We want our own tracked pool cleaning robot for private pools up to 9 × 4 m and 2 m deep. Owners drop it in, press start on the box at the poolside, and fetch it out after a 2.5 hour cycle. It has to clean floor, walls and waterline, going over everything several times. We make pool components on our own lines and have our own toolroom, so proper tooling is fine. Plan on 30,000 a year. It's a middle-priced product: it has to last, but it isn't the flagship.

The poolside box and cable exist already. You get 30 V DC, 150 W at most, through 15 m of floating two-core cable, 8 mm thick. Keep the robot within 480 mm long, 450 wide and 330 high, and under 10 kg with its cable. It must sink by itself and stay upright. People will haul it out one-handed while it's still full of water, so whatever they hold must take 150 N, and the water should run out by itself. Everything electrical has to be IP68, and it all lives in chlorine and sun.

It should hold 3 litres of wet debris, about 3 kg, and catch grit down to 0.2 mm. Emptying it mustn't mean turning the robot over or using tools. A 12 mm test finger must not reach the pump's moving parts. Brush, tracks and cable wear out, so a dealer should be able to change them with a screwdriver, without opening anything sealed.

## Design

## What the pool asks for

Floor and walls come to 36 + 52 = 88 m². A 255 mm brush needs 345 m of travel to cover that once. At 11.6 m/min, 2.5 hours gives 1,740 m, or five passes, so away from the edges the robot needs no map and no encoders.

The loads are:

- 150 N at the handle, with the robot full of water;
- the same 150 N on one wheel if it is set down badly;
- 0.2 bar of water on the seals;
- 3 kg in the filter.

On a wall, only the water that the robot throws out can hold it there. It must therefore weigh little in water.

## Where the water goes

The brush sweeps dirt back to a slot 230 mm wide in the floor. The slot narrows to a neck, which enters a lift-out basket from below. The pump stands behind the basket, draws through its mesh and blows out through the lid.

| Choice | Taken | Alternative | Why it loses |
|---|---|---|---|
| Pump | behind the basket | above it | the basket's body ends at z 230; a 90 mm motor and nearly 70 mm of propeller and duct make almost 390 mm, over the 330 limit |
| Filter access | from the top | through the floor | the robot must be turned over |
| Sealing | one block for three motors and board | each sealed alone | four housings, and three more cables with a seal at each end |
| Track drive | pinion in a ring gear | wheel on the gearbox shaft | 150 N at the track's middle, 71 mm from the gearbox, puts 210 MPa in an 8 mm shaft and bends it in its seals |
| Brush drive | pinion in the left front wheel | its own motor | another sealed shaft, and the supply has only 11 W spare |

## Tracks and brush

Two 36 mm gearmotors lie in line across the block. Each gives 1.5 N m, and runs at 110 rpm without load. An 18-tooth pinion turns a 70-tooth ring inside the rear wheel: 1.5 × 3.89 × 0.9 = 5.2 N m. The left side needs about 1.6 N m for the brush (estimated at 0.4 N m on its own shaft) and 0.4 N m to lift 6 N up a wall.

The pinion's teeth carry 1.5 N m / 13.5 mm = 111 N over a 10 mm face, about 30 MPa at the root, or 39 at the current limit. Acetal yields at some 65 MPa, but its life in gritty, chlorinated water must be tested.

Wheels turn on 20 mm hollow stub axles. With 150 N at the middle of the track, 33 mm from the root, the stub sees 8.5 MPa, at most three times that at the notch of its root; PP-GF30 breaks at some 70. The pull of the track never reaches a motor shaft.

The track has no tensioner. Its loop is moulded 4.8 mm short in 987 mm and is stretched on. Horns run behind a guide ring on each wheel and behind the side plate, so a skid turn can't push it off.

The brush turns 3.89 times as fast as the wheel and the same way round, so its blades move at 2.4 times track speed and throw dirt toward the slot. Its right end runs on a plain journal. A second pinion there would lock the two tracks together.

## Pump and jet

The 70 W motor gives 0.24 N m at 2,800 rpm. The 70 mm propeller has a pitch of 36 mm: 36 mm × 46.7 rev/s × 36.5 cm² = 22 m³/h without slip. Against inlet, mesh and nozzle I estimate 14 m³/h. I also estimate 0.23 N m with a clean basket and 0.30 with a blocked one. The motor cuts out at 0.31, which is a thin margin. Blocked, it also runs a quarter above its rating. The heat in the closed block has to be worked out; if either fails, the propeller needs less pitch.

Through the 23 cm² mouth, 3.9 l/s leaves at 1.7 m/s and pushes with 6.5 N. The mouth is tilted back, so the jet presses the robot down and drives it forward, about 5.7 N and 3 N. With friction of 0.5, the wall holds 3 + 2.9 = 5.9 N against an estimated 3 to 6 N of weight in water. That is the tightest balance in the design.

Two foam floats of about 0.47 litres, high on each side, set that weight and keep the robot upright.

## Keeping the motors dry

Each motor is screwed to a steel plate on the dry side, so no motor screw passes through the wall. Every motor shaft has two lip seals rated for 3 bar. The cover and both ports close on O-rings.

## Basket, lid and handle

The basket has 620 cm² of 150 micron mesh and holds about 3.4 litres below its collar. A flap on the inlet keeps dirt in when the pump stops. The lid opens 100°, and a sprung latch holds it shut.

The carrying bar is part of the shell's front, a channel open below. At mid-span, 150 N × 154 mm / 4 = 5.8 N m; on a hollow section 34 mm high and 13 to 23 mm deep that is about 7 MPa, and ASA yields at some 45. Near the ends, vent slits cut the back wall, so only the front and the roof carry there; that place needs a pull test. Four screws pass the pull to the chassis. Pulled straight up, the front two carry 150 × 242 / 136 = 267 N; each holds some 1,000 N in ASA.

## Materials and processes

At 30,000 a year, moulds pay for nearly every shape. Walls get draft, and openings across the draw get slides.

| Pieces | Material | Process | Reason |
|---|---|---|---|
| Shell, rim, lid, latch, front insert, side plates, hub caps, basket handle | ASA | injection moulding | sun |
| Chassis | ABS | injection moulding | large, shaded by the shell |
| Motor block, mounts, carriers, wheels, propeller, brush core, cable clamp | PP-GF30 | injection moulding | stiff, takes up little water |
| Basket, pump duct, grille | PP | injection moulding | chlorine; the basket is moulded over its mesh |
| Pinions, journal, wheel bushes, retainers | acetal | injection moulding | run wet without grease |
| Tracks, cable boot | TPU | injection moulding | wear, bending |
| Brush mat, floor blade | TPE | injection moulding | soft wiping edges |
| Flaps, filter mesh | EPDM, silicone, woven polyester | die cutting | flat |
| Motor plates | 316 stainless | stamping | thin and stiff |
| Brush shaft | 316 stainless | sawn, ends turned | square bar keys core and hubs |
| Floats | closed-cell foam | moulded from beads | lift |

The latch spring is wound from 301 stainless wire. Motors, seals, O-rings, pinion bushes, pins, screws, plug and socket are bought.

## Cable and board

The cable enters a flexible boot at the front right corner. A toothed clamp takes the pull, and saddles lead the cable along the tub wall to an IP68 plug on top of the block. One board drives all three motors and reads their currents, which show jams and dry running. A tilt sensor tells floor from wall.

## Assembly and service

1. Fit flaps, floor blade, wheel carriers and pinion bushes to the chassis.
2. Build and close the motor block, add duct, propeller and grille, and screw it in.
3. Fit boot, clamp and plug.
4. Hold the brush in its bay; push in pinion and journal.
5. Fit wheels, tracks, caps and side plates.
6. Add front insert, floats and basket.
7. Join lid, rim and shell, and screw them on.

The brush mat unbuttons in place. For a track, the caps are prised off and the side plate's two screws are undone from inside the empty tub. For the cable, the shell comes off on four screws; the block stays shut.

## Check against the brief

| Target | Verdict |
|---|---|
| 480 × 450 × 330 mm | met: 428 × 399 × 291 |
| Under 10 kg with cable | to be weighed; planned at 8.95 kg |
| Several passes in 2.5 h | five at no-load speed; to be tested. Driving along a wall, the brush leaves 72 mm of floor unswept, and the tracks leave no room for a longer one. The control program must therefore send the robot head-on at every stretch of wall; how, without a map, isn't worked out yet. That still misses the 44 mm from the tracks' front to the brush's axis: may owners brush that strip by hand? |
| Walls and waterline | missed so far: the margin may be nil. The floats must grow, toward the rear so that the front axle keeps its load, until the robot weighs 3 N in water, about half of what the wall holds; how much foam that takes has to be found by weighing it submerged, and room for it within the shell's rear corners has to be worked out. Each 0.1 litre that rises out at the waterline adds 1 N, which this sum must still take in. The climb must then be tested |
| Sinks, stays upright | to be tested; little of the weight rests on the front axle, so the centres of weight and lift have to be worked out with the bigger floats |
| 150 W | 139 W at rated currents. All three motors at their limits would ask for 182 W, so the control program caps what they draw from the cable at 5 A, the box's 150 W, and slows the tracks first; to be tested |
| 150 N lift | met at the bar's middle and in the screws; to be tested at the bar's vent slits, and at the cable's clamp, since people will haul by the cable too |
| Drains itself | to be tested. Hung by its bar, the robot points its tail down, and the two flaps in the floor alone would leave some 60 mm of water on the tub's back wall; a third flap, at the foot of that wall, lets it out |
| IP68 | to be tested |
| 3 litres, 3 kg | met for room, 3.4 litres, and for weight: 30 N × 210 mm / 4 = 1.6 N m puts about 11 MPa in the ASA handle. But only about half lies below the inlet's mouth, so flow will fall as it fills; whether it still gathers 3 litres must be tested |
| 0.2 mm grit | missed: the mesh is fine enough, but I estimate that a fifth of the water leaks in past the shell and isn't filtered. A soft strip all along where the chassis and the front insert meet the shell must close that gap. Its section, and its way round the screw pockets and the cable boot, have to be worked out; the pump's torque with a blocked basket, already close to the cut-out, must then be measured. The lid's rib also clears the basket's collar by some 0.5 mm, so grit gets round the mesh there: it needs a soft lip. Strip, lip and bigger floats aren't drawn yet, and the robot can't be released without them |
| 12 mm finger | met: the slots at the suction side narrow to 5.0 mm, and the grille passes at most 4.7 mm. That also keeps out a small child's finger, taken as 5.6 mm: 24 guard ribs in place of 28 would leave 6.0 mm, and the grille's 16 long vanes, without the short ones between them, 10 mm. The flow this costs has to be measured |
| Emptying without tools or turning over | met: latch and lid open by hand, and the basket lifts out of the top |
| Screwdriver service | met, but the side plates' screws need a short screwdriver, used sideways inside the tub |
| Lasts in chlorine and sun | not shown: how many cycles are wanted? The motors' brushes must then run that long in their dry block, and seals, gears and the 301 spring in pool water; the outer plastics must be weathered |
| Middle price | not costed; parts, moulds and assembly have to be priced |

design.py (build123d, millimetres) builds the pieces and their assembly, and ends with product, the parts list, where each made piece names the folder of its shop programs. Its other words: bodies: what moves as one, the first standing still; joins: how the copies of a body hold; joints: a tree, each at 0 in the pose drawn; after: joints that move first; holds_by: the pair that keeps a setting, or hand, or load; stops: copies that meet at the end of a range; couples: gears, screws, belts and cables; rolls: how it runs on the floor; springs: their two ends; cables: drawn only; order: each copy with the way it comes from, and how far; show: about six seconds of the product at work; comes_out: pulls right out; along: threaded on before the wire is fixed; yearly: how many are made in a year; spec: the ratings, loads, sizes and flows of such a product; drives: what moves each axis; tools: tool points with their payload. Part 1 of 3:

FILE: design.py
"""Corded, tracked pool cleaner: two track drives, a geared front brush, an axial pump and a lift-out filter basket."""
import functools
import math

from build123d import *


DRAFT = 0.6  # degrees, on deep walls and bosses
SLOPE = math.tan(math.radians(DRAFT))
SHUT_OFF = math.tan(math.radians(3.5))  # the lean of faces on which a mould's halves shut
UP, DOWN = (0, 0, 1), (0, 0, -1)
SIDES = (1, -1)  # left, right
PILOT, CLEAR, BOSS, SLIM_BOSS = 3.1, 4.4, 8.4, 7.8  # for 3.9 thread-forming screws
SMALL_PILOT, SMALL_CLEAR, SMALL_BOSS = 2.3, 3.4, 6.6  # for 2.9 thread-forming screws
SPIGOT_D, SQUEEZE = 6, 0.84  # rubber sits on spigots that stop its screws at this share of its thickness
PIN_D, HINGE_PIN_D, PIN_PLAY, KNURL = 3, 4, 0.3, 0.2  # a knurl stands this much over its hole

# Axes
AXLE_Y, AXLE_Z = 144, 70
MODULE, RING_TEETH, PINION_TEETH, BACKLASH = 1.5, 70, 18, 0.3
MESH_R = MODULE * (RING_TEETH - PINION_TEETH) / 2
GEAR_RATIO = RING_TEETH / PINION_TEETH
BRUSH_ANGLE, DRIVE_ANGLE = 228, 180  # where the pinions stand round their wheels, from +y toward +z
BRUSH_Y = -AXLE_Y + MESH_R * math.cos(math.radians(BRUSH_ANGLE))
BRUSH_Z = AXLE_Z + MESH_R * math.sin(math.radians(BRUSH_ANGLE))
DRIVE_Y, DRIVE_Z = AXLE_Y - MESH_R, AXLE_Z
PUMP_Y = 84

# The deck is the rim's top face. Rim, lid, latch and handle are drawn on it: x across, y rearward, z off the deck.
DECK_Z, DECK_TILT = 254, 3.8
DECK = Plane((0, 0, DECK_Z), (1, 0, 0), (0, -math.sin(math.radians(DECK_TILT)), math.cos(math.radians(DECK_TILT))))

# Shell: outlines as (half width, front, rear, corner radius), with bowed sides and ends
SIDE_BOW, END_BOW = 3000, 1500
SHELL_WALL = 3
SEAM = -25
TOP_PLAN, SEAM_PLAN = (134.5, -164.5, 173, 38), (140, -173, 178, 41)
SHOULDER_Z, SHOULDER_PLAN, SHOULDER_BLEND = 162, (160, -193, 198, 47), (0.6, 0.1)  # the blend's share of the slope below and above
CREASE_Z, CREASE_PLAN = 150, (165.5, -197.5, 200, 50)
HEM_Z, HEM_PLAN = 90, (166.5, -198.5, 201, 51)
SILL_Z = 147  # the shell's edge over the tracks
ARCH_FOOT, ARCH_VIEW, ARCH_RISE, ARCH_ROUNDS = (126, -192), 40, 67, (14, 61)  # where each wheel arch leaves the hem, its plane's angle to the front, its slope, and its radii at foot and crown
GRIP_HALF, GRIP_ROUND = 77, 2.4
UPPER_GRIP, LOWER_GRIP = (180, 211.5, 19), (114, 146, 11)  # bottom, top, corner radius
GRIP_BACK_Y, LINTEL_Y, BAR_HALF, BAR_BACK_Y = -140, -161, 74, -174
BAR_RIB, BAR_VENT_X = 1.2, 66
TAB_AT, TAB_Z, GUSSET_Y = (145.5, 12), 136, 85
SHELL_SCREWS, EAR_Z = [(s * 147.5, y) for s in SIDES for y in (-68, 68)], 164
RIM_SCREWS = [(s * x, y) for s in SIDES for x, y in ((129.5, -95), (131, 5), (129.5, 105), (74, 161))]

# Rim, lid and latch
RIM_WALL, LEDGE = 2.4, -8
RECESS_PLAN, THROAT_PLAN = (127.5, -158, 168.5, 31), (119, -149, 151, 23)
THROAT_DEPTH = (26, 45)  # at the front, at the rear
VENT_X, VENT_W = 50, -34
THROAT_RIBS = (72, (20, 95))  # x on the rear wall, y on the sides
LID_PLAN, LID_TOP, LID_UNDER = (126.5, -157, 162, 32), 3, 0.3
LID_HOLES = [(-81, -143), (81, -143), (0, -109), (0, 136)]
STRIP_HALF, STRIP_FRONT, STRIP_TOP, STRIP_HOLLOW, HEEL_R = 67, 151, 5.5, 3.4, 0.8
HINGE, CHEEK_X, CHEEK_W, KNUCKLE_R, LID_OPEN = (158, -2), (27, 40, 50, 63), 4, 4.2, 100
NOZZLE_D, SPOUT_REAR, MOUTH, MOUTH_AT, MOUTH_TILT = 76, 113, (61, 52, 22), (88, 19), 32
LATCH, LATCH_HALF, LATCH_R, LATCH_LEAN, LATCH_OPEN = (-157.5, -4), 76, 5.8, 19.5, 35
LATCH_LUGS, LATCH_CHEEKS, LIP_HALF = ((31.6, 35.6), (66, 71.8)), ((61.5, 65.4), (72.3, LATCH_HALF)), 35
SPRING_WIRE, SPRING_R, SPRING_COILS, SPRING_PITCH, SPRING_PRELOAD = 1.2, 2.5, 18, 1.25, 105  # 125 N mm shut, 5 N at the flap's edge
SPRING_X, SPRING_TIPS, SPRING_BEND, SPRING_TANG = -37.1, ((0.23, -7.2), (6.3, 0.7)), 1.8, 5.2  # its tips lie on the lid and on the latch
CATCH_HALF, CATCH_W = 20, -17
CATCH_WALL = ((-149, -2), (-163, SEAM))  # the sloped wall behind the latch

# Chassis
TUB_WALL, TUB_X, TUB_TOP, TUB_FRONT, TUB_REAR, FLOOR_Z = 3, 135, 149, -189, 186, 16
FLOOR_TOP = FLOOR_Z + TUB_WALL
HOOD_R, BRIM_T, BRIM_GAP = 43.3, 2.4, 0.3
INLET_HALF, INLET_Y = 115, (-92, -58)
NECK, NECK_Z, DUCT_WALL = (-15, 75, -90, -60), (62, 84), 2.6
REST_Y, SPRUE_AT = 8, (0, -15)
TUB_ROUND = 1.5  # inside corners between its walls
GUIDE_X, GUIDE_Y, GUIDE_Z = 87.6, (-105, 29.4), 92  # ribs that close in on the basket's foot above this height
DRAINS, DRAIN_SCREWS, FLAP_T = [(s * 70, 104) for s in SIDES], [(-18, -24), (18, -24)], 1.5
BACK_DRAIN = Plane((0, 192, 51), (-1, 0, 0), (0, -1, 0))  # the third flap's seat, behind the tub: y points down, z into the tub
BLADE_Y, BLADE_T, BLADE_SCREW_X = -46, 3, range(-110, 111, 55)
INSERT_SCREWS, INSERT_FOOT_Z = [(s * 91, y) for s in SIDES for y in (-176, -148)], 110
FLOAT_Y, FLOAT_HALF, FLOAT_X, FLOAT_Z, TONGUE_HALF, TONGUE_H = 24, 106, (101, 141), (TUB_TOP, 215), 30, 14
FLOAT_NOTCHES = [y + s * FLOAT_Y for _, y in SHELL_SCREWS[:2] for s in SIDES]

# Cable
CABLE_D, BOOT_AT, BOOT_Z, BOOT_R, BOOT_NOTCHES = 8, (-130, -197), (90, 118, 178), (11, 9.8), (134, 150, 164)
BOOT_TURN, BOOT_WALL_R, BOOT_NECK_Z, SCOOP_Z = 25, 18, (96, 131.5), 134  # the neck behind the boot
SCOOP, SCOOP_EDGE = ((124, 0, 13.2), (152, 0, 13.7), (200, 11, 14.4)), (11.6, 8.8)  # the shell's hollow behind the boot as (height, lean, radius); its edge's distance from the boot's middle at the hem and at the top
CABLE_X, CABLE_Z, SADDLE_Y, CLAMP_Y, CLAMP_SPAN, CLAMP_SEAT, CLAMP_T = -118, 104, (-75, -8, 55), -151, 8.2, 2.5, 4.4
CLAMP_TEETH, CLAMP_ANVILS, CLAMP_BITE = (-9, 0, 9), (-4.5, 4.5), 1.5  # they bend the cable into a wave

# Wheels: heights along the axle count from the chassis side
WHEEL_TEETH, RUN_TEETH, CLEATS, BELT_OUT = 50, 35, 46, 67  # teeth round a wheel, and from axle to axle
TRACK_TEETH, TRACK_PITCH = WHEEL_TEETH + 2 * RUN_TEETH, 2 * AXLE_Y / RUN_TEETH  # on the middle line of the band, about which it bends
PITCH_R = TRACK_PITCH * WHEEL_TEETH / (2 * math.pi)
BELT_R = 2 * PITCH_R - BELT_OUT  # the wheel's rim, and the band's inner face
TOOTH_H, BELT_STRETCH = 3, 1.2  # the track is moulded this much short at each wheel, so that it pulls tight
HORN_H, HORN_W, GUIDE_PLAY = 5.5, 4, 0.4  # the track's guide horns
TRACK_SPAN = (17.3, 60)
DRUM_R, DRUM_END = 66, 15.8
CARRIER_SCREW_R, CARRIER_SCREW_ANGLES, CARRIER_SEAT = 34, (100, 180, 260), 8
STUB_R, STUB_SPAN = 10, (6, 45.5)
HUB_SPAN, HUB_BORE, RING_FROM, WEB, RIM_IN, RIM_END = (8.2, 44), 12.2, 5.5, (21.7, 24.4), 58, 54
TOOTH_SPAN = (WEB[1] + GUIDE_PLAY, RIM_END - GUIDE_PLAY)
HOOKS, HOOK_W, HOOK_CATCH, HOOK_ANGLE = 4, 8, 41.5, 50
CAP_R, CAP_TOP, CAP_RIBS = 62.2, 64.5, 20
PLATE_X, PLATE_HALF, PLATE_END, PLATE_R, PLATE_CRESCENT = 192, 60.6, 109, 67, 9
PLATE_DEEP = PLATE_X - TUB_X - WEB[0] - 0.6
PLATE_SCREWS, PLATE_PEGS, PLATE_SEAT_X = [(-24, 46), (24, 46)], [(-24, -36), (24, -36)], 158

# Brush
BRUSH_HALF, BRUSH_R, BRUSH_ROWS, BLADE_W, BLADES = 127.5, 41, 18, 20, 9  # the blades' tips wipe the floor
BLADE_PITCH = 2 * BRUSH_HALF / BLADES
CORE_R, MAT_R, MAT_SQUEEZE, MAT_HOLE = 19, 21.5, 0.2, 3.4
MAT_HOLES = [BLADE_PITCH * (2 * k - 2.5) for k in range(4)]
BUTTON_D, BUTTON_HEAD, TAB_W, TAB_LONG, SEAM_GAP = 2.6, 4.4, 7, 5, 1.1  # the mat's seam
BUTTONS = [[BLADE_PITCH * k for k in ks] for ks in ((-4, -2, 0, 2, 4), (-3.5, -1.5, 1.5, 3.5))]  # for the tabs of each edge
SHAFT_D, SHAFT_FLAT, SHAFT_END, FLAT_LONG, SHAFT_TAP = 8, 3, 130.5, 12.2, 12
SQUARE_PLAY = 0.09  # each side, between a shaft's square and its moulded socket
SHAFT_NOSE, SHAFT_CHAMFER, SHAFT_THREAD = 6.4, 1.2, 10  # the end of each shaft, and the M4 threads' depth
BEARING_BORE, BEARING_OD, BEARING_LONG, BEARING_FLANGE, BEARING_SEAT = 16, 18, 9, (24, 1), 4.2  # flanged plain bushes 16 x 18 x 9
PINION_X, PINION_HUB, PINION_SEAT, PINION_FACE = 118, BEARING_BORE - 0.1, 15.5, (23.2, 33.2)  # 1 mm of end float at each bush

# Motor block
BLOCK_HALF, BLOCK_Y, BLOCK_Z, BLOCK_WALL, BLOCK_FLANGE = 93.5, (46, 150), (31, 106), 3.5, 4
COVER_SCREWS = [(x, y) for x in range(-80, 81, 40) for y in (39, 157)] + [(s * 100.5, DRIVE_Y + y) for s in SIDES for y in (-37, 0, 37)]
BLOCK_ROUND = 1.8  # inside corners of its walls
BLOCK_SCREWS, BLOCK_CUP = [(s * 60, y) for s in SIDES for y in (25, 171)], 2.5
PORT_X, PORT_FACE, PORT_R, PORT_SCREW_R, PORT_RING_R, MOUNT_T = 103, 3.5, 20.2, 27.5, 22.25, 4  # the port's face lies beyond the gearbox's
GEARBOX_D, GEARBOX_LONG, CAN_LONG, GEARBOX_BOSS, GEARBOX_PCD = 36, 39.5, 57, 22, 28  # 36 mm planetary frame
PUMP_D, PUMP_LONG, PUMP_BOSS, PUMP_PCD, PUMP_FACE_Z, PUMP_SHAFT = 63, 90, 25, 40, 180, 40  # 63 mm frame
MOTOR_PLATE_T, TOWER_SCREW_X = 1.5, 37.5  # each motor is screwed to a plate on the dry side, so that no screw passes through the wall
TOWER_TOP = PUMP_FACE_Z + MOTOR_PLATE_T + 4
BOSS_H, FACE_TAP = 2.5, 7  # both motors: the centring boss, and the depth of the holes in the face
SEAL_ODS, SEAL_W, SEAL_LAND, MOUNT_SEAL_Z, GREASE_GAP = (16, 18), 5, 2.5, 4, 2  # an inner and an outer lip seal on each shaft; the pump's have a grease chamber between them
PLUG_AT, PLUG_TOP, PLUG_RING_R = (-66, 68), 46, 9.25
BOARD_AT, BOARD, BOARD_HOLES = (0, 92, 38), (120, 72, 1.6), [(x, y) for x in (-55, 55) for y in (-31, 31)]
SOCKET_X, SOCKET_Y = {"supply": -40, "right": -18, "pump": 4, "left": 26}, -26
SOCKET_PITCH = {"supply": 3.96, "right": 2.5, "pump": 3.96, "left": 2.5}  # JST VH and XH headers, each of two and of three poles, so that no plug fits another's
DRIER_AT, DRIER = (75, 92), (18, 50, 14)
DUCT_R, DUCT_Z, DUCT_SCREW_R, GRILLE_SCREW_X, VANES, GUARD_RIBS = 36, (201, 246), 27, 45, 16, 28
PROP_R, PROP_Z, PROP_HUB, PROP_BLADES, PROP_SWEEP, PROP_RISE = 35, 208, 16, 3, 90, 9
PROP_T = (0.8, 2, 2.4, 2, 0.8)  # a blade's thickness from its leading to its trailing edge

# Basket: outlines as (right, left, front, rear)
BASKET_WALL, BASKET_R, BASKET_Z = 2.2, 6, (70, 230)
BASKET_FOOT, BASKET_HEAD, COLLAR = (-86, 86, -104, 28), (-96, 96, -108, 38), (-108, 108, -118, 42)
COLLAR_BOWS, COLLAR_ROUNDS = (520, 900, 3000), (24, 14)  # radii of its sides, front and rear, and of its front and rear corners
COLLAR_TOP, SHELF, COLLAR_LAP, BEAD_W, BEAD_H = -10.3, -23.5, 3, 2.6, 3
GRIP_TAB, GRIP_HOLE, GRIP_TAB_H = (46, 102, 30, 75), (55, 93, 49, 67), 10
WINDOW_Z, END_WINDOWS, SIDE_WINDOWS, PILLAR_W = (80, 200), (77, 84), (57, 60), 10  # two windows a wall: half their span at the bottom and at the top
SIDE_PILLAR_Y, MESH_T, MESH_LAP = -37, 0.3, 3
CHIMNEY_TOP, INLET_FLAP_T, FLAP_SCREWS = 160, 3, [(71, -81.5), (71, -68.5)]
HANDLE, HANDLE_REACH, HANDLE_GAP, HANDLE_EYE = (-39, -19), 76.5, 3, 12
HANDLE_HALF = COLLAR[1] - HANDLE_GAP


def polar(r, degrees):
    return r * math.cos(math.radians(degrees)), r * math.sin(math.radians(degrees))


def level(z):
    return Plane.XY.offset(z)


def across(x):
    """The side-view plane at x: its coordinates are y and z."""
    return Plane.YZ.offset(x)


def ahead(y):
    """The front-view plane at y: its coordinates are x and z, and it extrudes toward the front."""
    return Plane.XZ.offset(-y)


def outline(points, plane=Plane.XY):
    """A polygon; a point with a third number is rounded to that radius."""
    corners = [p[:2] for p in points]
    if sum(a[0] * b[1] - a[1] * b[0] for a, b in zip(corners, corners[1:] + corners[:1])) < 0:
        corners.reverse()
    with BuildSketch(plane) as shape:
        Polygon(*corners, align=None)
        for x, y, r in (p for p in points if len(p) == 3):
            fillet(shape.vertices().sort_by_distance((x, y, 0))[0], r)
    return shape.sketch


def oblong(x0, x1, y0, y1, r, plane=Plane.XY, inset=0):
    """A rectangle with round corners, made smaller all round by inset."""
    with BuildSketch(plane) as shape:
        with Locations(((x0 + x1) / 2, (y0 + y1) / 2)):
            Rectangle(abs(x1 - x0) - 2 * inset, abs(y1 - y0) - 2 * inset)
        if r:
            fillet(shape.vertices(), r - inset)
    return shape.sketch


def bowed(plan, plane, inset=0):
    """The body's outline from above: four flat arcs with round corners."""
    half, front, rear, r = plan[0] - inset, plan[1] + inset, plan[2] - inset, plan[3] - inset
    middle, reach = (front + rear) / 2, (rear - front) / 2
    x, y = half - reach**2 / (2 * SIDE_BOW), reach - half**2 / (2 * END_BOW)
    with BuildSketch(plane) as shape:
        with BuildLine():
            ThreePointArc((x, middle - y), (half, middle), (x, middle + y))
            ThreePointArc((x, middle + y), (0, rear), (-x, middle + y))
            ThreePointArc((-x, middle + y), (-half, middle), (-x, middle - y))
            ThreePointArc((-x, middle - y), (0, front), (x, middle - y))
        make_face()
        fillet(shape.vertices(), r)
    return shape.sketch


def tapered(*sections):
    """The solid that runs straight from each section to the next."""
    return Solid.make_loft([s.faces()[0].outer_wire() for s in sections], ruled=True)


def prism(shape, way):
    return Solid.extrude(shape.faces()[0], way)


def block(x0, x1, y0, y1, z0, z1):
    return Solid.make_box(abs(x1 - x0), abs(y1 - y0), abs(z1 - z0), Plane((min(x0, x1), min(y0, y1), min(z0, z1))))


def rod(at, way, d, long):
    return Solid.make_cylinder(d / 2, long, Plane(at, z_dir=way))


def post(tip, way, d, long):
    """A drafted boss: d across at its tip, and wider toward its root, which lies along way."""
    return Solid.make_cone(d / 2, d / 2 + long * SLOPE, long, Plane(tip, z_dir=way))


def pilot(mouth, way, d, deep):
    """A drafted hole for a thread-forming screw, with its lead-in."""
    r = d / 2 + 0.07
    return spun([(0, 0), (r + 0.45, 0), (r, 0.6), (r - deep * SLOPE * 0.9, deep), (0, deep)]).moved(Plane(mouth, z_dir=way).location)


def spun(points):
    """The solid of revolution about z of an outline in radius and height."""
    return Solid.revolve(outline(points, Plane.XZ).faces()[0], 360, Axis.Z)


def rib(a, b, z0, z1, thick):
    """A drafted rib from a to b in plan, with its root at z0 and its tip, of that thickness, at z1."""
    along = Vector(b[0] - a[0], b[1] - a[1])
    planes = [Plane((*a, z), along, UP) for z in (z0, z1)]
    return tapered(oblong(0, along.length, -thick / 2, thick / 2, 0, planes[0], -abs(z1 - z0) * SLOPE), oblong(0, along.length, -thick / 2, thick / 2, 0, planes[1]))


def around(shape, count, start=0):
    return [shape.rotate(Axis.Z, start + 360 * k / count) for k in range(count)]


def both_sides(*shapes):
    return [*shapes, *(s.mirror(Plane.YZ) for s in shapes)]


def under_deck(w):
    """All that lies below the deck's height w."""
    return block(-300, 300, -300, 300, w - 400, w).moved(DECK.location)


def gear(teeth, tip, root, thin, z):
    """An involute outline with a tooth on +x; thin comes off each tooth's thickness."""
    pitch = MODULE * teeth / 2
    base, involute = pitch * math.cos(math.radians(20)), lambda a: math.tan(a) - a
    half = lambda r: math.degrees((math.pi * MODULE / 2 - thin) / (2 * pitch) + involute(math.radians(20)) - involute(math.acos(min(base / r, 1))))
    edges = []
    for k in range(teeth):
        at = lambda r, side, n=k: (*polar(r, 360 * n / teeth + side * half(r)), z)
        edges += [Edge.make_three_point_arc(at(root, -1), at(pitch, -1), at(tip, -1)), Edge.make_line(at(tip, -1), at(tip, 1)),
                  Edge.make_three_point_arc(at(tip, 1), at(pitch, 1), at(root, 1)), Edge.make_line(at(root, 1), at(root, -1, k + 1))]
    return Face(Wire(edges))


def d_bore(long):
    """A drafted socket from z = 0 up for an 8 mm shaft with its flat toward +x; it is snug at its floor."""
    section = lambda z, play: Face(Wire.make_circle(SHAFT_D / 2 + play, level(z))) - block(SHAFT_FLAT + play, 9, -9, 9, z - 1, z + 1)
    return tapered(section(-1, 0.01 + (long + 1) * SLOPE), section(long, 0.01)) + Solid.make_cone(SHAFT_D / 2 + 0.6, SHAFT_D / 2 - 1.2, 1.8)


def square(z, more=0):
    """The section of the 6 mm square that drives each pinion."""
    return oblong(-SHAFT_FLAT, SHAFT_FLAT, -SHAFT_FLAT, SHAFT_FLAT, 0, level(z), -more)


# ---------------------------------------------------------------- shell, rim, lid and front insert

@functools.cache
def hull(inset=0):
    """The shell's body from its hem to the seam, made smaller by inset; inner ones run on below the hem."""
    return tapered(bowed(HEM_PLAN, level(HEM_Z - 2 - inset), inset), bowed(CREASE_PLAN, level(CREASE_Z - inset / 3), inset),
                   bowed(SHOULDER_PLAN, level(SHOULDER_Z - inset / 2), inset), bowed(SEAM_PLAN, DECK.offset(SEAM - inset), inset - inset / 4))


def shoulder_section(t):
    """The shell's outline at t, from 0 to 1, through the blend at its shoulder."""
    down, up, seam = SHOULDER_BLEND[0] * (1 - t) ** 2, SHOULDER_BLEND[1] * t**2, DECK.offset(SEAM)
    mix = lambda shoulder, crease, top: shoulder + (crease - shoulder) * down + (top - shoulder) * up
    plane = Plane(mix(Vector(0, 0, SHOULDER_Z), Vector(0, 0, CREASE_Z), seam.origin), (1, 0, 0), mix(Vector(UP), Vector(UP), seam.z_dir))
    return bowed([mix(*sizes) for sizes in zip(SHOULDER_PLAN, CREASE_PLAN, SEAM_PLAN)], plane)


def skin():
    """The outside of the shell as a solid: the hull with its shoulder blended, and the two grip openings with round edges."""
    blend = [shoulder_section(k / 4) for k in range(5)]
    with BuildPart() as body:
        loft([bowed(HEM_PLAN, level(HEM_Z - 2)), bowed(CREASE_PLAN, level(CREASE_Z)), blend[0]], ruled=True)
        loft(blend)
        loft([blend[-1], bowed(SEAM_PLAN, DECK.offset(SEAM))], ruled=True)
        add(grip_windows(), mode=Mode.SUBTRACT)
        deep = hull(SHELL_WALL / 3)
        fillet([e for e in body.edges(Select.NEW) if (e @ 0.5).Z < UPPER_GRIP[1] + 4 and not deep.is_inside(e @ 0.5)], GRIP_ROUND)
    return body.part


def wheel_arch():
    """What is taken from the shell's front left corner: one curve from the hem, round the wheel, into the edge over the track."""
    (foot, crown), top = ARCH_ROUNDS, (SILL_Z - HEM_Z) / math.tan(math.radians(ARCH_RISE))
    plane = Plane((*ARCH_FOOT, 0), (*polar(1, ARCH_VIEW), 0), (*polar(1, ARCH_VIEW - 90), 0)).offset(-300)
    arch = outline([(-300, 0), (-300, HEM_Z), (0, HEM_Z, foot), (top, SILL_Z, crown), (300, SILL_Z), (300, 0)], plane)
    return prism(arch, plane.z_dir * 600) & block(0, 260, -260, 5, 0, SILL_Z + 1)


def hem_cuts():
    """What is taken from the shell's lower edge: the four arches, and a notch beside the cable boot."""
    (low, high), front = SCOOP_EDGE, wheel_arch()
    by_boot = outline([(30, 60), (30, HEM_Z), (low, HEM_Z, 10), (high, SCOOP_Z), (-150, SCOOP_Z), (-150, 60)], ahead(BOOT_WALL_R))
    return [*both_sides(front, front.mirror(ahead(sum(HEM_PLAN[1:3]) / 2))), BOOT_PLACE * prism(by_boot, (0, -120, 0))]


def scoop(more=0):
    """The hollow in which the cable boot stands; it leans back with the wall and runs out above the boot."""
    return BOOT_PLACE * tapered(*(Face(Wire.make_circle(r + more, Plane((0, lean, z + more / 3)))) for z, lean, r in SCOOP))


def grip(size, y, inset=0, top=None):
    """A grip pocket's outline at y."""
    (low, high, r), half = size, GRIP_HALF - inset
    corner = [min(r, 11) - inset] if top is None else []
    high = high - inset if top is None else top
    return outline([(-half, low + inset, r - inset), (half, low + inset, r - inset), (half, high, *corner), (-half, high, *corner)], ahead(y))


def grip_windows():
    """The two openings in the shell's front, flared outward."""
    return [tapered(grip(UPPER_GRIP, LINTEL_Y, 0.1, 222), grip(UPPER_GRIP, -205, -1.2, 222)), tapered(grip(LOWER_GRIP, -190, 0.6), grip(LOWER_GRIP, -202, -2))]


def carrying_bar():
    """The bar between the two openings, by which the robot is lifted: a channel, open below, with a middle rib. Its back is whole under the hand; a slit at each end lets the air out."""
    plan = lambda z, inset: oblong(-BAR_HALF, BAR_HALF, -215, BAR_BACK_Y, 5, level(z), inset)
    low, high = LOWER_GRIP[1] + 4.5, UPPER_GRIP[0] + 12
    vents = [rib((s * BAR_VENT_X, BAR_BACK_Y - 5), (s * BAR_VENT_X, BAR_BACK_Y + 1), low - 1, high, 2.6) for s in SIDES]
    hollow = (tapered(plan(low - 1, 2.7), plan(high, 3.2)) & hull(SHELL_WALL)).fuse(*vents) - prism(grip(UPPER_GRIP, LINTEL_Y, -SHELL_WALL - 0.4, 222), (0, -50, 0))
    middle_rib = rib((0, -205), (0, BAR_BACK_Y), high, low - 2, BAR_RIB)
    return (tapered(plan(low, 0.5), plan(high, 0)) & hull(SHELL_WALL - 0.3)).cut(hollow.cut(middle_rib), *grip_windows())


def pin_stop(play=0):
    """On the deck: the post that rises from the shell's flange behind the head of the left hinge pin."""
    x, (y, w) = CHEEK_X[0] - 2.4, HINGE
    return tapered(oblong(x - 1.4, x + 1.4, y - 3.6, y + 3.6, 0, level(SEAM - 0.5), -play), oblong(x - 1.1, x + 1.1, y - 1.6, y + 1.6, 0, level(w + 1), -play))


def shell_tab():
    """The tab that passes through the chassis's brim in the middle of the left side, with its web."""
    x, y = TAB_AT
    return rib((x, y - 3), (x, y + 3), 215, TAB_Z, 1.4) + rib(TAB_AT, (170, y), 215, TUB_TOP + 2, 1)


def make_shell():
    with BuildPart() as shell:
        add(skin())
        add(hull(SHELL_WALL), mode=Mode.SUBTRACT)
        add(carrying_bar())
        add([rib((s * 124, y), (s * 146, y), 240, FLOAT_Z[1] + 0.2, 1.4) & hull(SHELL_WALL / 2) for s in SIDES for y in (-40, 85)])  # keep the floats down
        add(scoop(SHELL_WALL) & hull(SHELL_WALL / 2))
        add(scoop(), mode=Mode.SUBTRACT)
        extrude(bowed(THROAT_PLAN, DECK.offset(SEAM + 1), -RIM_WALL - 0.8), -8, mode=Mode.SUBTRACT)  # leaves the flange for the rim
        for x, y in SHELL_SCREWS:
            column = post((x, y, EAR_Z), UP, SLIM_BOSS, 50) + rib((x, y), (x * 1.15, y), EAR_Z + 20, EAR_Z + 1, 1.6)
            add(column.intersect(hull(SHELL_WALL / 2)))
            add(pilot((x, y, EAR_Z), UP, PILOT, 32).intersect(hull(SHELL_WALL * 0.7)), mode=Mode.SUBTRACT)
        add([rod(DECK.from_local_coords((x, y, SEAM - 5)), UP, CLEAR + 0.4, 8) for x, y in RIM_SCREWS], mode=Mode.SUBTRACT)
        add(both_sides(pin_stop().moved(DECK.location)))
        add(hem_cuts(), mode=Mode.SUBTRACT)
        add(both_sides(shell_tab() & hull(SHELL_WALL / 2)))
    return shell.part


def rim_body(inset=0):
    return tapered(bowed(SEAM_PLAN, level(SEAM - inset), inset + 0.6), bowed(SEAM_PLAN, level(SEAM + 2 - inset / 4), inset + 0.63), bowed(TOP_PLAN, level(-inset), inset))


def rim_well(inset=0, deep=50):
    """The lid's recess and the throat below its ledge; a negative inset gives the walls round them."""
    recess = tapered(bowed(RECESS_PLAN, level(LEDGE + inset), inset + 0.2), bowed(RECESS_PLAN, level(2), inset - 0.05))
    with BuildPart() as well:
        add(recess.fillet(0.6 - inset / 2, recess.faces().sort_by(Axis.Z)[0].edges()))
        loft([bowed(THROAT_PLAN, level(-deep), inset + 0.6), bowed(THROAT_PLAN, level(LEDGE + 1), inset)], ruled=True)
        if inset:
            fillet(well.edges(Select.NEW), -inset / 2)
    return well.part


def latch_bay(grow=0):
    """The room in the rim's front for the latch; grow gives the walls round it."""
    (y0, w0), (y1, w1) = CATCH_WALL
    side = [(y0 + grow, 4), (y0 + grow, w0), (y1 + grow, w1), (y1 + grow - 1, w1 - 2), (-185, w1 - 2), (-185, 4)]
    half, lean = LATCH_HALF + 0.7 + grow, -0.4 if grow else 0.4
    front = [(-half, w1 - 2), (half, w1 - 2), (half + lean, 4), (-half - lean, 4)]
    return prism(outline(side, across(-90)), (180, 0, 0)) & prism(outline(front, ahead(-130)), (0, -60, 0))


def knuckle_spans():
    """Where the rim's knuckles stand between the lid's cheeks, on the left."""
    return [(a + CHEEK_W + PIN_PLAY, b - PIN_PLAY) for a, b in zip(CHEEK_X, CHEEK_X[1:])]


def hinge_slots():
    """The hinge eyes in the rim's knuckles: arches, open below, and between them a saddle, open above."""
    (y, w), r = HINGE, (HINGE_PIN_D + PIN_PLAY) / 2
    foot, crown = r + (w - LEDGE + 4) * SHUT_OFF, r - r * SHUT_OFF
    arch = [(y - foot, LEDGE - 4), (y + foot, LEDGE - 4), (y + crown, w + r, r - 0.1), (y - crown, w + r, r - 0.1)]
    saddle = [(y - r - 0.1, 4), (y + r + 0.1, 4), (y + r, w - r, r - 0.1), (y - r, w - r, r - 0.1)]
    ends = lambda a, b, more: outline([(a - 0.1 - more, LEDGE - 4), (b + 0.1 + more, LEDGE - 4), (b + 0.1, w + r), (a - 0.1, w + r)], ahead(y + 5))
    arches = [prism(outline(arch, across(a - 2)), (b - a + 4, 0, 0)) & prism(ends(a, b, (w + r - LEDGE + 4) * SHUT_OFF), (0, -10, 0)) for a, b in knuckle_spans()[::2]]
    a, b = knuckle_spans()[1]
    return both_sides(*arches), both_sides(prism(outline(saddle, across(a - 0.1)), (b - a + 0.2, 0, 0)))


def heel_seat():
    """The height on the deck at which the rear edge of the lid's strip lands when the lid is open."""
    centre = Vector(LID_PLAN[2] - 0.1 - HEEL_R - HINGE[0], STRIP_TOP - HEEL_R - HINGE[1])
    return HINGE[1] + centre.rotate(Axis.Z, -LID_OPEN).Y - HEEL_R


def catch_recess():
    return tapered(*(oblong(-CATCH_HALF, CATCH_HALF, -170, -153.5, 0, level(w), (w - CATCH_W) * SHUT_OFF) for w in (SEAM - 1, CATCH_W)))


def throat_ribs():
    """The shallow upright ribs in the throat, on the left."""
    (half, _, back, _), (x, places), (front, rear) = THROAT_PLAN, THROAT_RIBS, THROAT_DEPTH
    foot = lambda y: 0.8 - front - (rear - front) * (y + 160) / 320
    y = back - x**2 / (2 * END_BOW)
    ribs = [rib((x - 2, y - 0.2), (x + 2, y - 0.2), foot(y), LEDGE - 0.6, 1.8)]
    return ribs + [rib((half - y**2 / (2 * SIDE_BOW) - 0.2, y - 2), (half - y**2 / (2 * SIDE_BOW) - 0.2, y + 2), foot(y), LEDGE - 0.6, 1.8) for y in places]


def make_rim():
    front, rear = THROAT_DEPTH
    with BuildPart() as rim:
        add(rim_body())
        fillet(rim.edges().group_by(Axis.Z)[-1], 2)
        add(rim_body(RIM_WALL), mode=Mode.SUBTRACT)
        add(rim_well(-RIM_WALL, 49) - block(-200, 200, -200, 200, -1, 9) - prism(outline([(-160, -front), (160, -rear), (160, -60), (-160, -60)], across(-140)), (280, 0, 0)))
        add(latch_bay(RIM_WALL + 0.4).intersect(rim_body(RIM_WALL / 2) - block(-200, 200, -200, 200, SEAM - 9, SEAM)))
        add([post((x, y, SEAM), UP, SLIM_BOSS, -SEAM) & rim_body(RIM_WALL / 2) for x, y in RIM_SCREWS])
        add(both_sides(rib((CATCH_HALF + 1.5, -165), (CATCH_HALF + 1.5, -150), LEDGE, SEAM, 1.6)))  # close the catch off from the inside
        add(rim_well(), mode=Mode.SUBTRACT)
        add(both_sides(*throat_ribs()))
        add(latch_bay(), mode=Mode.SUBTRACT)
        bow, x = LATCH_HALF**2 / (2 * END_BOW), LATCH_HALF + 0.7
        bevel = lambda y, w: outline([(x - 1, y + 2.8), (x - 1, y - 2), (x + 3.8, y - 2)], level(w))
        add(both_sides(tapered(bevel(SEAM_PLAN[1] + bow + 0.2, SEAM - 0.1), bevel(TOP_PLAN[1] + bow + 0.9, 0.1))), mode=Mode.SUBTRACT)  # the bay's edges
        add(catch_recess(), mode=Mode.SUBTRACT)
        (y, w), r = HINGE, KNUCKLE_R
        foot = lambda x: THROAT_PLAN[2] + 1.6 - x**2 / (2 * END_BOW)  # just behind the lid's rib
        knuckle = lambda x: [(foot(x), LEDGE - 1), (y + r + 0.12, LEDGE - 1), (y + r, w + r, r - 0.2), (y - r + 0.2, w + r, r - 0.8), (y - r + 0.1, w + 0.6), (foot(x) + 0.15, w - 1.2)]
        add(both_sides(*[prism(outline(knuckle(a), across(a)), (b - a, 0, 0)) for a, b in knuckle_spans()]))
        add(block(-STRIP_HALF, STRIP_HALF, y + 5, RECESS_PLAN[2] + 0.4, LEDGE - 1, heel_seat()))  # stops the open lid
        for slots in hinge_slots():
            add(slots, mode=Mode.SUBTRACT)
        add(both_sides(pin_stop(0.4)), mode=Mode.SUBTRACT)
        add([pilot((x, y, SEAM), UP, PILOT, (LEDGE if y > THROAT_PLAN[2] else 0) - SEAM - RIM_WALL) for x, y in RIM_SCREWS], mode=Mode.SUBTRACT)
        add([rod((s * VENT_X, THROAT_PLAN[2] - 4, VENT_W), (0, 1, 0), 5, 9) for s in SIDES], mode=Mode.SUBTRACT)
    return rim.part


def nozzle(inset=0, beyond=0):
    """The jet nozzle: a collar under the lid, and a spout that leans back above it to an oblong mouth."""
    (wide, long, r), (y, w) = MOUTH, MOUTH_AT
    mouth = Plane((0, y, w), (1, 0, 0), (0, *polar(1, 90 - MOUTH_TILT))).offset(beyond)
    front, top = PUMP_Y - NOZZLE_D / 2, LID_TOP - 0.3 - inset

    def ring(z, rear, less):
        x = NOZZLE_D / 2 - less
        return outline([(-x, front + less, 30 - less), (x, front + less, 30 - less), (x, rear - less, 34 - less), (-x, rear - less, 34 - less)], level(z))

    collar = tapered(ring(-15 - beyond, front + NOZZLE_D, 0.3 + inset * 0.75), ring(top, front + NOZZLE_D, inset))
    foot = [ring(top, SPOUT_REAR, inset + 0.7)] if inset else [ring(top, SPOUT_REAR, -1), ring(LID_TOP + 1, SPOUT_REAR, 0.9)]
    return collar + tapered(*foot, oblong(-wide / 2, wide / 2, -long / 2, long / 2, r, mouth, inset))


def below_collar():
    """On the deck: all that lies under the level at which the nozzle's collar meets the pump grille."""
    return block(-50, 50, PUMP_Y - 44, PUMP_Y + 48, 200, DUCT_Z[1] + 3).moved(DECK.location.inverse())


def collar_plan(plane, inset=0, ends=COLLAR[2:]):
    """The basket's collar from above: bowed like a barrel, with round corners."""
    half, front, rear = COLLAR[1] - inset, ends[0] + inset, ends[1] - inset
    side, *bows = (r - inset for r in COLLAR_BOWS)
    x = half - (rear - front) ** 2 / (8 * side)
    y0, y1 = front + x**2 / (2 * bows[0]), rear - x**2 / (2 * bows[1])
    with BuildSketch(plane) as shape:
        with BuildLine():
            ThreePointArc((x, y0), (half, (front + rear) / 2), (x, y1))
            ThreePointArc((x, y1), (0, rear), (-x, y1))
            ThreePointArc((-x, y1), (-half, (front + rear) / 2), (-x, y0))
            ThreePointArc((-x, y0), (0, front), (x, y0))
        make_face()
        for y, r in zip((y0, y1), COLLAR_ROUNDS):
            fillet([v for v in shape.vertices() if abs(v.Y - y) < 0.01], max(r - inset, 2))
    return shape.sketch


def lid_seal(w, inset=0):
    """The outside of the lid's rib, which dips into the basket's collar, so that neither's height matters."""
    ends = [DECK.to_local_coords(Vector(0, y, DECK.from_local_coords((0, y, COLLAR_TOP)).Z)).Y for y in COLLAR[2:]]
    return collar_plan(level(w), BASKET_WALL + 0.6 + inset, ends)


def lid_eyes():
    """The holes for the hinge pin and the latch pin, on the left."""
    return [rod((CHEEK_X[0] - 1, *HINGE), (1, 0, 0), HINGE_PIN_D + 0.2, STRIP_HALF - CHEEK_X[0] + 3), rod((LATCH_LUGS[0][0] - 1, *LATCH), (1, 0, 0), PIN_D + PIN_PLAY, LATCH_HALF - LATCH_LUGS[0][0])]


def make_lid():
    (hy, hw), (ly, lw) = HINGE, LATCH
    with BuildPart() as lid:
        loft([bowed(LID_PLAN, level(LEDGE), -0.1), bowed(LID_PLAN, level(LID_TOP), 0.1)], ruled=True)
        fillet(lid.edges().group_by(Axis.Z)[-1], 2)
        loft([bowed(LID_PLAN, level(LEDGE - 1), 2), bowed(LID_PLAN, level(LID_UNDER), 2.3)], ruled=True, mode=Mode.SUBTRACT)
        extrude(outline([(128, LEDGE - 1), (140, LID_UNDER), (170, LID_UNDER), (170, LEDGE - 1)], across(-130)), 260, mode=Mode.SUBTRACT)  # the lip ends ahead of the hinge
        add(block(-LATCH_HALF - 0.5, LATCH_HALF + 0.5, -170, ly + 4.2, -10, 5) + block(-LATCH_HALF - 0.5, LATCH_HALF + 0.5, -170, -145, -10, LID_UNDER), mode=Mode.SUBTRACT)
        half, front, back, r = THROAT_PLAN
        throat = lambda w, inset, less=0: bowed((half, front, back - less, r), level(w), inset)
        thicker = prism(outline([(40, 1), (40, LID_UNDER), (115, LID_UNDER - 1.6), (160, LID_UNDER - 1.6), (160, 1)], across(-130)), (260, 0, 0))  # toward the hinge, for the push against the stop
        add(tapered(throat(LEDGE, -1.2), throat(1, -1.35)) - (tapered(throat(LEDGE - 1, 0.5, 1.4), throat(2, 0.7, 1.4)) - thicker))  # seals on the rim's ledge
        back = THROAT_PLAN[1] + 1.4 - ly
        lug = [(back, -3), (back, 1 - lw), (4.3, 1 - lw), (4.3, 4.3), (2, 4.3), (1.4, 3), (-3, 3, 2.9)]  # its step stops the opened latch
        for (a, b), foot in zip(LATCH_LUGS, ([(-2.9, -8.5), (-0.9, -8.5), (1.2, -3)], [(-3, -3, 2.9)])):  # the inner lug has a finger for the spring
            add(both_sides(prism(outline(lug + foot, across(a)), (b - a, 0, 0)).moved(Location((0, ly, lw)))))
        add([prism(outline([(ly + 4.4, 1), (ly + 4.4, LID_UNDER - 0.4), (THROAT_PLAN[1] - 0.6, -2.6), (THROAT_PLAN[1] - 0.6, 1)], across(x - 0.6)), (1.2, 0, 0)) for x in range(-24, 25, 8)])  # gussets under the front edge
        rear = LID_PLAN[2]
        strip = [(STRIP_FRONT, LID_UNDER), (rear, LID_UNDER), (rear - 0.1, STRIP_TOP, HEEL_R), (STRIP_FRONT + 0.5, STRIP_TOP, 2)]
        extrude(outline(strip, across(-STRIP_HALF)), 2 * STRIP_HALF)
        add(block(-CHEEK_X[-1], CHEEK_X[-1], hy - KNUCKLE_R - 0.4, 165, -1, STRIP_HOLLOW), mode=Mode.SUBTRACT)
        cheek = [(THROAT_PLAN[2] - 0.6, 1), (THROAT_PLAN[2] - 0.6, hw - KNUCKLE_R), (rear - 0.1, hw - KNUCKLE_R, 3.9), (rear, LID_UNDER), (rear - 0.1, STRIP_HOLLOW + 0.5), (STRIP_FRONT + 1.5, STRIP_HOLLOW + 0.5)]
        add(both_sides(*[prism(outline(cheek, across(x)), (CHEEK_W, 0, 0)) for x in CHEEK_X]))
        dip = COLLAR_TOP - COLLAR_LAP
        add(tapered(lid_seal(dip, 0.7), lid_seal(dip + 1.2, 0.05), lid_seal(1, -0.1)) - tapered(lid_seal(dip - 1, 1.8), lid_seal(2, 2)))
        add(nozzle() - below_collar())
        add(nozzle(2.4, 0.3), mode=Mode.SUBTRACT)
        with Locations(*[(x, y, LID_TOP) for x, y in LID_HOLES]):
            Hole(1.5)  # let the air out
        add(both_sides(*lid_eyes()), mode=Mode.SUBTRACT)
    return lid.part


def make_latch():
    """Drawn about its pivot."""
    wall, long, end = 2.5, 23.5, 100
    plan = lambda points: prism(outline(points, level(-30)), (0, 0, 40))
    face, down = Vector(*polar(1, 180 - LATCH_LEAN)), Vector(*polar(1, 270 - LATCH_LEAN))
    point = lambda r, along=0: tuple(face * r + down * along)[:2]
    with BuildPart() as latch:
        with BuildSketch(across(-LATCH_HALF)):
            with BuildLine():
                Polyline(point(LATCH_R), point(LATCH_R, long), point(LATCH_R - wall, long - 1), point(LATCH_R - wall))
                RadiusArc(point(LATCH_R - wall), polar(LATCH_R - wall, end), LATCH_R - wall)
                Line(polar(LATCH_R - wall, end), polar(LATCH_R, end))
                RadiusArc(polar(LATCH_R, end), point(LATCH_R), -LATCH_R)
            make_face()
        extrude(amount=2 * LATCH_HALF)
        lip = [point(LATCH_R - 0.5, long - 3.6), point(LATCH_R + 1.3, long - 1.8), point(LATCH_R + 1.3, long - 0.3), point(LATCH_R - 0.5, long - 0.3)]
        extrude(outline(lip, across(-LIP_HALF)), 2 * LIP_HALF)  # for the finger
        stop, (y, w) = LID_UNDER - LATCH[1], SPRING_TIPS[1]
        tail = [(3.6, w + 0.55), (y + 0.9, w + 0.62), (y + 0.9, stop - 1.1)]  # the spring lifts the inner cheek's tail
        for (a, b), reach, rear in zip(LATCH_CHEEKS, (9, 14), (tail, [(6, 2.5)])):
            cheek = outline([point(4.5), point(4.5, reach), (2.5, -3.5), *rear, (6, stop - 0.05), (-1, stop + 0.15)], across(a - 1))
            add(both_sides(prism(cheek, (6, 0, 0)) & plan([(a - 0.1, -14), (min(b + 0.1, LATCH_HALF), -14), (b - 0.1 * (b < LATCH_HALF), 8), (a + 0.1, 8)])))
        top, tip = CATCH_W - LATCH[1] - 0.4, 3.2
        claw = outline([(-9.5, top + 0.12), (tip, top), (tip, top - 0.8), (tip - 2.3, top - 2.4), (-10.5, top - 2.6)], across(-CATCH_HALF))  # with its lead-in below
        add(prism(claw, (2 * CATCH_HALF, 0, 0)) & plan([(1 - CATCH_HALF, -14), (CATCH_HALF - 1, -14), (CATCH_HALF - 1.4, 7), (1.4 - CATCH_HALF, 7)]))
        add(both_sides(latch_eye()), mode=Mode.SUBTRACT)
    return latch.part

def latch_eye():
    """The hole through the latch's left cheeks, with its lead-in."""
    r, low = PIN_D / 2, LATCH_CHEEKS[0][0] - 1
    return spun([(0, low), (r, low), (r, LATCH_HALF - 0.4), (r + 0.4, LATCH_HALF), (r + 0.4, LATCH_HALF + 1), (0, LATCH_HALF + 1)]).moved(across(0).location)


def spring_legs():
    """For each leg of the latch's spring: the angle about the pivot at which it leaves the coil, and its length."""
    reach = [math.hypot(*tip) for tip in SPRING_TIPS]
    return [(math.degrees(math.atan2(w, y) + side * math.acos(SPRING_R / r)), math.sqrt(r**2 - SPRING_R**2)) for (y, w), r, side in zip(SPRING_TIPS, reach, (-1, 1))]


def spring_wound():
    """The angle through which the fitted spring is wound."""
    (start, _), (end, _) = spring_legs()
    return 360 * SPRING_COILS + (start - end) % 360


def make_latch_spring():
    """A torsion spring on the right latch pin, drawn about the pivot with its coils as a plain ring. It holds the hook under its catch."""
    long, r = SPRING_PITCH * spring_wound() / 360, SPRING_WIRE / 2
    with BuildPart() as spring:
        add(rod((SPRING_X + r, 0, 0), (-1, 0, 0), 2 * (SPRING_R + r) + 0.02, long + 2 * r) - rod((0, 0, 0), (-1, 0, 0), 2 * (SPRING_R - r) - 0.02, 90))
        for (angle, _), tip, x, out in zip(spring_legs(), SPRING_TIPS, (SPRING_X, SPRING_X - long), SIDES):
            with BuildLine() as leg:
                FilletPolyline((x - 0.02 * out, *polar(SPRING_R, angle)), (x - 0.02 * out, *tip), (x + SPRING_TANG * out, *tip), radius=SPRING_BEND)
            with BuildSketch(Plane(leg.line @ 0, z_dir=leg.line % 0)):
                Circle(r)
            sweep()
    return spring.part


def grip_pocket(inset):
    """The one pocket behind both openings, in which the fingers go round the bar; a negative inset gives its outside."""
    back, size = GRIP_BACK_Y - inset, (LOWER_GRIP[0], UPPER_GRIP[1], LOWER_GRIP[2])
    return tapered(grip(size, -205, inset - 0.3), grip(size, back - 7, inset + 0.9), grip(size, back - 2, inset + 2.8), grip(size, back, inset + 7))


def finger_room(inset):
    """Where the pocket's roof stands back, so that a finger gets under the latch."""
    return tapered(*(oblong(-GRIP_HALF, GRIP_HALF, 198, 230, 0, ahead(y), inset + less) for y, less in ((-190, -0.4), (LINTEL_Y - inset, 0))))


def foot_top(y):
    return INSERT_FOOT_Z + 3 - (y + 142) * SLOPE


def make_front_insert():
    wall, gap = 2.5, SHELL_WALL + BRIM_GAP
    with BuildPart() as insert:
        loft([oblong(-GRIP_HALF - 7, GRIP_HALF + 7, INSERT_FOOT_Z - 2, UPPER_GRIP[1] + 12, 6, ahead(y)) for y in (-210, -150)], ruled=True)
        add(hull(gap + wall) + block(-90, 90, -163, -140, 200, 230), mode=Mode.SUBTRACT)  # leaves a flange behind the shell
        add([grip_pocket(-wall), finger_room(-wall)])
        add(both_sides(tapered(*(oblong(GRIP_HALF - 8 + less, 97 - less, INSERT_FOOT_Z, foot_top(y), 0, ahead(y)) for y, less in ((-194, 0), (-142, 0.7))))))  # feet
        add([grip_pocket(0), finger_room(0)], mode=Mode.SUBTRACT)
        add(hull(gap), mode=Mode.INTERSECT)
        add([rod((x, y, INSERT_FOOT_Z - 1), UP, CLEAR, 6) for x, y in INSERT_SCREWS], mode=Mode.SUBTRACT)
    return insert.part


# ---------------------------------------------------------------- running gear

def make_carrier():
    """The drum behind each wheel, with its stub axle; the pinion's bearing lies toward +x."""
    (low, high), r = STUB_SPAN, STUB_R
    tip = r - (high - low) * SLOPE
    seats = [polar(CARRIER_SCREW_R, a) for a in CARRIER_SCREW_ANGLES]
    with BuildPart() as carrier:
        revolve(outline([(12.2, 0), (57, 0), (DRUM_R, 6, 2), (DRUM_R - 0.1, DRUM_END), (DRUM_R - 2.4, DRUM_END), (DRUM_R - 2.5, 7.2, 1.5), (56, 3, 3), (15.1, 3, 1.5), (15, low), (r, low, 0.5),
                         (tip, high - 0.6), (tip - 0.6, high), (0, high), (0, high - 16), (3.8, high - 16), (4, high - 3, 1), (tip - 2.8, high - 3, 1), (r - 2.8, 3.2), (12.1, 3.2)], Plane.XZ), Axis.Z)
        add(pilot((0, 0, high), DOWN, PILOT, 13.5), mode=Mode.SUBTRACT)
        add(post((MESH_R, 0, -3.4), UP, 21.7, 3.4 + BEARING_SEAT))  # spigot into the chassis side
        add([rod((MESH_R, 0, -4), UP, BEARING_OD, 9), Solid.make_cone(BEARING_OD / 2 - 0.1, BEARING_OD / 2 + 0.4, 0.5, Plane((MESH_R, 0, BEARING_SEAT - 0.5)))], mode=Mode.SUBTRACT)
        add([post((x, y, CARRIER_SEAT + 2.5), DOWN, BOSS + 5, 8) for x, y in seats])  # cups over the chassis's bosses
        add([post((x, y, CARRIER_SEAT), DOWN, BOSS + 0.3, 9) for x, y in seats], mode=Mode.SUBTRACT)
        add([rod((x, y, 0), UP, CLEAR, 12) for x, y in seats], mode=Mode.SUBTRACT)
        add([rib(polar(14, a), polar(49, a), 2.5, low - 0.5, 1.8) for a in (55, 140, 220, 305)])
    return carrier.part


def rim_teeth(z, less=0):
    """The wheel's outline, with a groove for the track's teeth on +x."""
    edges, step = [], 360 / WHEEL_TEETH
    pitch, floor = math.radians(step) * BELT_R, BELT_R - TOOTH_H - 0.3
    for k in range(WHEEL_TEETH):
        at = lambda r, mm: (*polar(r - less, k * step + math.degrees(mm / BELT_R)), z)
        corners = [at(BELT_R, -2.6 - less), at(floor, -1.4 - less), at(floor, 1.4 + less), at(BELT_R, 2.6 + less)]
        edges += [Edge.make_line(a, b) for a, b in zip(corners, corners[1:])]
        edges.append(Edge.make_three_point_arc(corners[-1], at(BELT_R, pitch / 2), at(BELT_R, pitch - 2.6 - less)))
    return Face(Wire(edges))


def hook_windows(reach=70):
    return around(block(RIM_IN - 1, reach, -HOOK_W / 2 - 0.4, HOOK_W / 2 + 0.4, HOOK_CATCH - 6, HOOK_CATCH + 0.15), HOOKS)


def bush_key(play=0):
    """The lug on the bush's flange that keeps it from turning in the wheel."""
    return block(STUB_R + 1, 14.8 + 8 * play, -2 - play, 2 + play, HUB_SPAN[0] - 1, HUB_SPAN[0] + 3 + play)


def make_wheel():
    """The web's edge is a plain guide ring, which runs between the track's horns and its teeth."""
    (low, high), (web, face) = HUB_SPAN, WEB
    pitch, bore = MODULE * RING_TEETH / 2, HUB_BORE - (high - low) * SLOPE
    ring = lambda z, more: gear(RING_TEETH, pitch + 1.25 * MODULE + more, pitch - 0.8 * MODULE + more, -BACKLASH / 2 - 2 * more, z)
    with BuildPart() as wheel:
        loft([rim_teeth(face), rim_teeth(RIM_END, (RIM_END - face) * SLOPE)], ruled=True)
        add(Solid.make_cone(RIM_IN - 0.25, RIM_IN + 0.1, RIM_END - face + 2, Plane((0, 0, face - 1))), mode=Mode.SUBTRACT)
        revolve(outline([(HUB_BORE + 0.5, low), (15, low), (15.2, web, 1.3), (49, web), (49, RING_FROM), (57, RING_FROM), (57.2, web, 1.3), (BELT_R - 0.5, web), (BELT_R, web + 0.5), (BELT_R, face),
                         (15.1, face, 1.3), (bore + 2.9, high), (bore, high), (HUB_BORE, low + 0.5)], Plane.XZ), Axis.Z)
        add(tapered(ring(RING_FROM - 0.1, 0.11), ring(web, -0.05)) - rod((0, 0, 0), UP, 40, face), mode=Mode.SUBTRACT)  # ring gear, round the hub
        with BuildSketch(level(web - 1)):
            with PolarLocations(34, 4, 0):
                SlotOverall(30, 22, rotation=90)
        extrude(amount=5, mode=Mode.SUBTRACT)  # windows between the spokes
        add([rib(polar(13.5, a), polar(RIM_IN + 1, a), face - 1, 38, 1.8) for a in (45, 135, 225, 315)])
        add([*hook_windows(), bush_key(0.15)], mode=Mode.SUBTRACT)
    return wheel.part


def make_bush():
    low, high = HUB_SPAN
    less = (high - low) * SLOPE
    with BuildPart() as bush:
        revolve(outline([(STUB_R + 0.7, low - 2), (15, low - 2), (15, low), (HUB_BORE + 0.03, low), (HUB_BORE + 0.03 - less, high - 0.6), (HUB_BORE - 0.5 - less, high),
                         (STUB_R + 0.15 - less, high), (STUB_R + 0.15, low - 1.4)], Plane.XZ), Axis.Z)
        add(bush_key())
    return bush.part


def make_retainer():
    with BuildPart() as retainer:
        revolve(outline([(CLEAR / 2, 0), (STUB_R - 0.25, 0), (STUB_R, -1.1), (15, -1.1), (15, 1), (13, 2.5), (CLEAR / 2, 2.5)], Plane.XZ), Axis.Z)
    return retainer.part


def barb_face(r):
    """A point on the sloped catch face of the hub cap's barbs, which lets the cap be prised off."""
    return r, HOOK_CATCH + (RIM_IN - r) / math.tan(math.radians(HOOK_ANGLE))


def hook(points):
    """A section in radius and height, as wide as the hub cap's hooks, which narrow toward their barbs."""
    sides = tapered(*(oblong(RIM_IN - 6, RIM_IN + 6, -HOOK_W / 2, HOOK_W / 2, 0, level(z), (RIM_END - z) * SHUT_OFF) for z in (HOOK_CATCH - 6, RIM_END + 4)))
    return prism(outline(points, ahead(-HOOK_W)), (0, 2 * HOOK_W, 0)) & sides


def hook_vents():
    """The slots in the hub cap through which its barbs are moulded."""
    return around(hook([barb_face(RIM_IN - 0.5), barb_face(RIM_IN + 0.85), (RIM_IN + 1.7, RIM_END + 3), (RIM_IN - 0.7, RIM_END + 3)]), HOOKS)


def pry_notches():
    """Under the hub cap's edge beside each hook, for a screwdriver's blade."""
    notch = outline([(CAP_R - 4.7, RIM_END - 1), (CAP_R + 1, RIM_END - 1), (CAP_R + 1, RIM_END + 2.8)], ahead(-3.5))
    return around(prism(notch, (0, 7, 0)), HOOKS, 360 / CAP_RIBS)


def make_hub_cap():
    low, top = RIM_END, CAP_TOP
    outside = [(CAP_R, low), (CAP_R, low + 1.5), (CAP_R - 0.2, low + 5.5, 1), (CAP_R - 2.3, low + 5.5), (CAP_R - 2.5, low + 2), (52.5, low + 2), (52, low + 3.5), (36.4, top - 3.2), (36.2, top - 4), (35.2, top - 4), (35, top - 2.6), (27, top, 6), (10.5, top)]
    inside = [(10, top - 2.4), (26.5, top - 2.4), (32.7, top - 4.4), (33, top - 6), (37, top - 5.8), (49.8, low + 1.6), (50.2, low)]
    with BuildPart() as cap:
        revolve(outline([(0, top - 4.4), *inside, *outside, (0, top)], Plane.XZ), Axis.Z)
        with Locations((0, 0, top + 26.5)):
            Sphere(28.5, mode=Mode.SUBTRACT)  # the dimple
        fin = [oblong(r, CAP_R - 2, -t, t, 0, level(z)) for r, t, z in ((51, 1, low + 1), (42, 0.85, top - 5.4), (41.5, 0.8, top - 4.6))]
        add(around(tapered(*fin) - spun([(40, top - 4.3), (CAP_R, low + 5.2), (CAP_R, top), (40, top)]), CAP_RIBS, 180 / CAP_RIBS))
        r = RIM_IN - 0.5
        barbed = [(r - 2, low + 1), (r - 1.7, HOOK_CATCH - 5.5), (r - 0.4, HOOK_CATCH - 5.5), (r + 1.3, HOOK_CATCH - 1.5), barb_face(r + 1.3), barb_face(r), (r, low + 1)]
        add(around(hook(barbed), HOOKS))
        pilot_lug = outline([(r - 1.4, low + 1), (r - 1.3, low - 3), (r - 0.3, low - 3), (r + 0.35, low - 1.8), (r + 0.4, low + 1)], ahead(-2))
        add(around(prism(pilot_lug, (0, 4, 0)), HOOKS, 180 / HOOKS))  # centre it in the rim
        add(hook_vents(), mode=Mode.SUBTRACT)
        add(pry_notches(), mode=Mode.SUBTRACT)
    return cap.part


def on_track(shape, count, start=0):
    """Copies of a shape, evenly spaced round the track's middle line from start pitches past the middle of its top run; the shape's x runs along that line, its y outward."""
    run, arc, placed = 2 * (AXLE_Y - BELT_STRETCH), math.pi * PITCH_R, []
    for k in range(count):
        half, s = divmod(run / 2 + 2 * (run + arc) * (k + start) / count, run + arc)
        turn = Location((0, 0, 0), -math.degrees(max(s - run, 0) / PITCH_R))
        placed.append(Location((0, 0, 0), 180 * half) * Location((min(s, run) - run / 2, 0, 0)) * turn * Location((0, PITCH_R, 0)) * shape)
    return placed


def tooth_section(z, more=0):
    """One of the track's teeth, about its middle line, made larger by more."""
    face = BELT_R - PITCH_R
    half = [(2.4 + 1.05 * more, face + 0.6), (1.1 + 0.7 * more, face - TOOTH_H - more)]
    return outline([(s * u, v) for s in SIDES for u, v in half[::s]], level(z))


def make_track():
    """Lengthwise along x, with its width along z."""
    wide, back, high = TRACK_SPAN[1] - TRACK_SPAN[0], BELT_OUT - PITCH_R, AXLE_Z - PITCH_R
    cleat = tapered(*(outline([(-3.6, back - 1), (3.6, back - 1), (1.3, high - less), (-1.3, high - less)], level(z)) for less, z in ((2.6, 0.4), (0, 2.4), (0, wide - 2.4), (2.6, wide - 0.4))))
    horn = tapered(oblong(-1.6, 1.6, 0, HORN_W + 0.1, 0, ahead(0.6 - back)), oblong(-1.2, 1.2, 0, HORN_W - 1, 0, ahead(-back - HORN_H)))
    with BuildPart() as track:
        with BuildSketch():
            SlotCenterToCenter(2 * (AXLE_Y - BELT_STRETCH), 2 * BELT_OUT)
            SlotCenterToCenter(2 * (AXLE_Y - BELT_STRETCH), 2 * BELT_R, mode=Mode.SUBTRACT)
        extrude(amount=wide)
        add(on_track(cleat, CLEATS))
        add(on_track(prism(tooth_section(TOOTH_SPAN[0] - TRACK_SPAN[0]), (0, 0, TOOTH_SPAN[1] - TOOTH_SPAN[0])), TRACK_TEETH))
        add(on_track(horn, TRACK_TEETH, 0.5))  # run behind each wheel's guide ring, so that it can't walk off
    return track.part
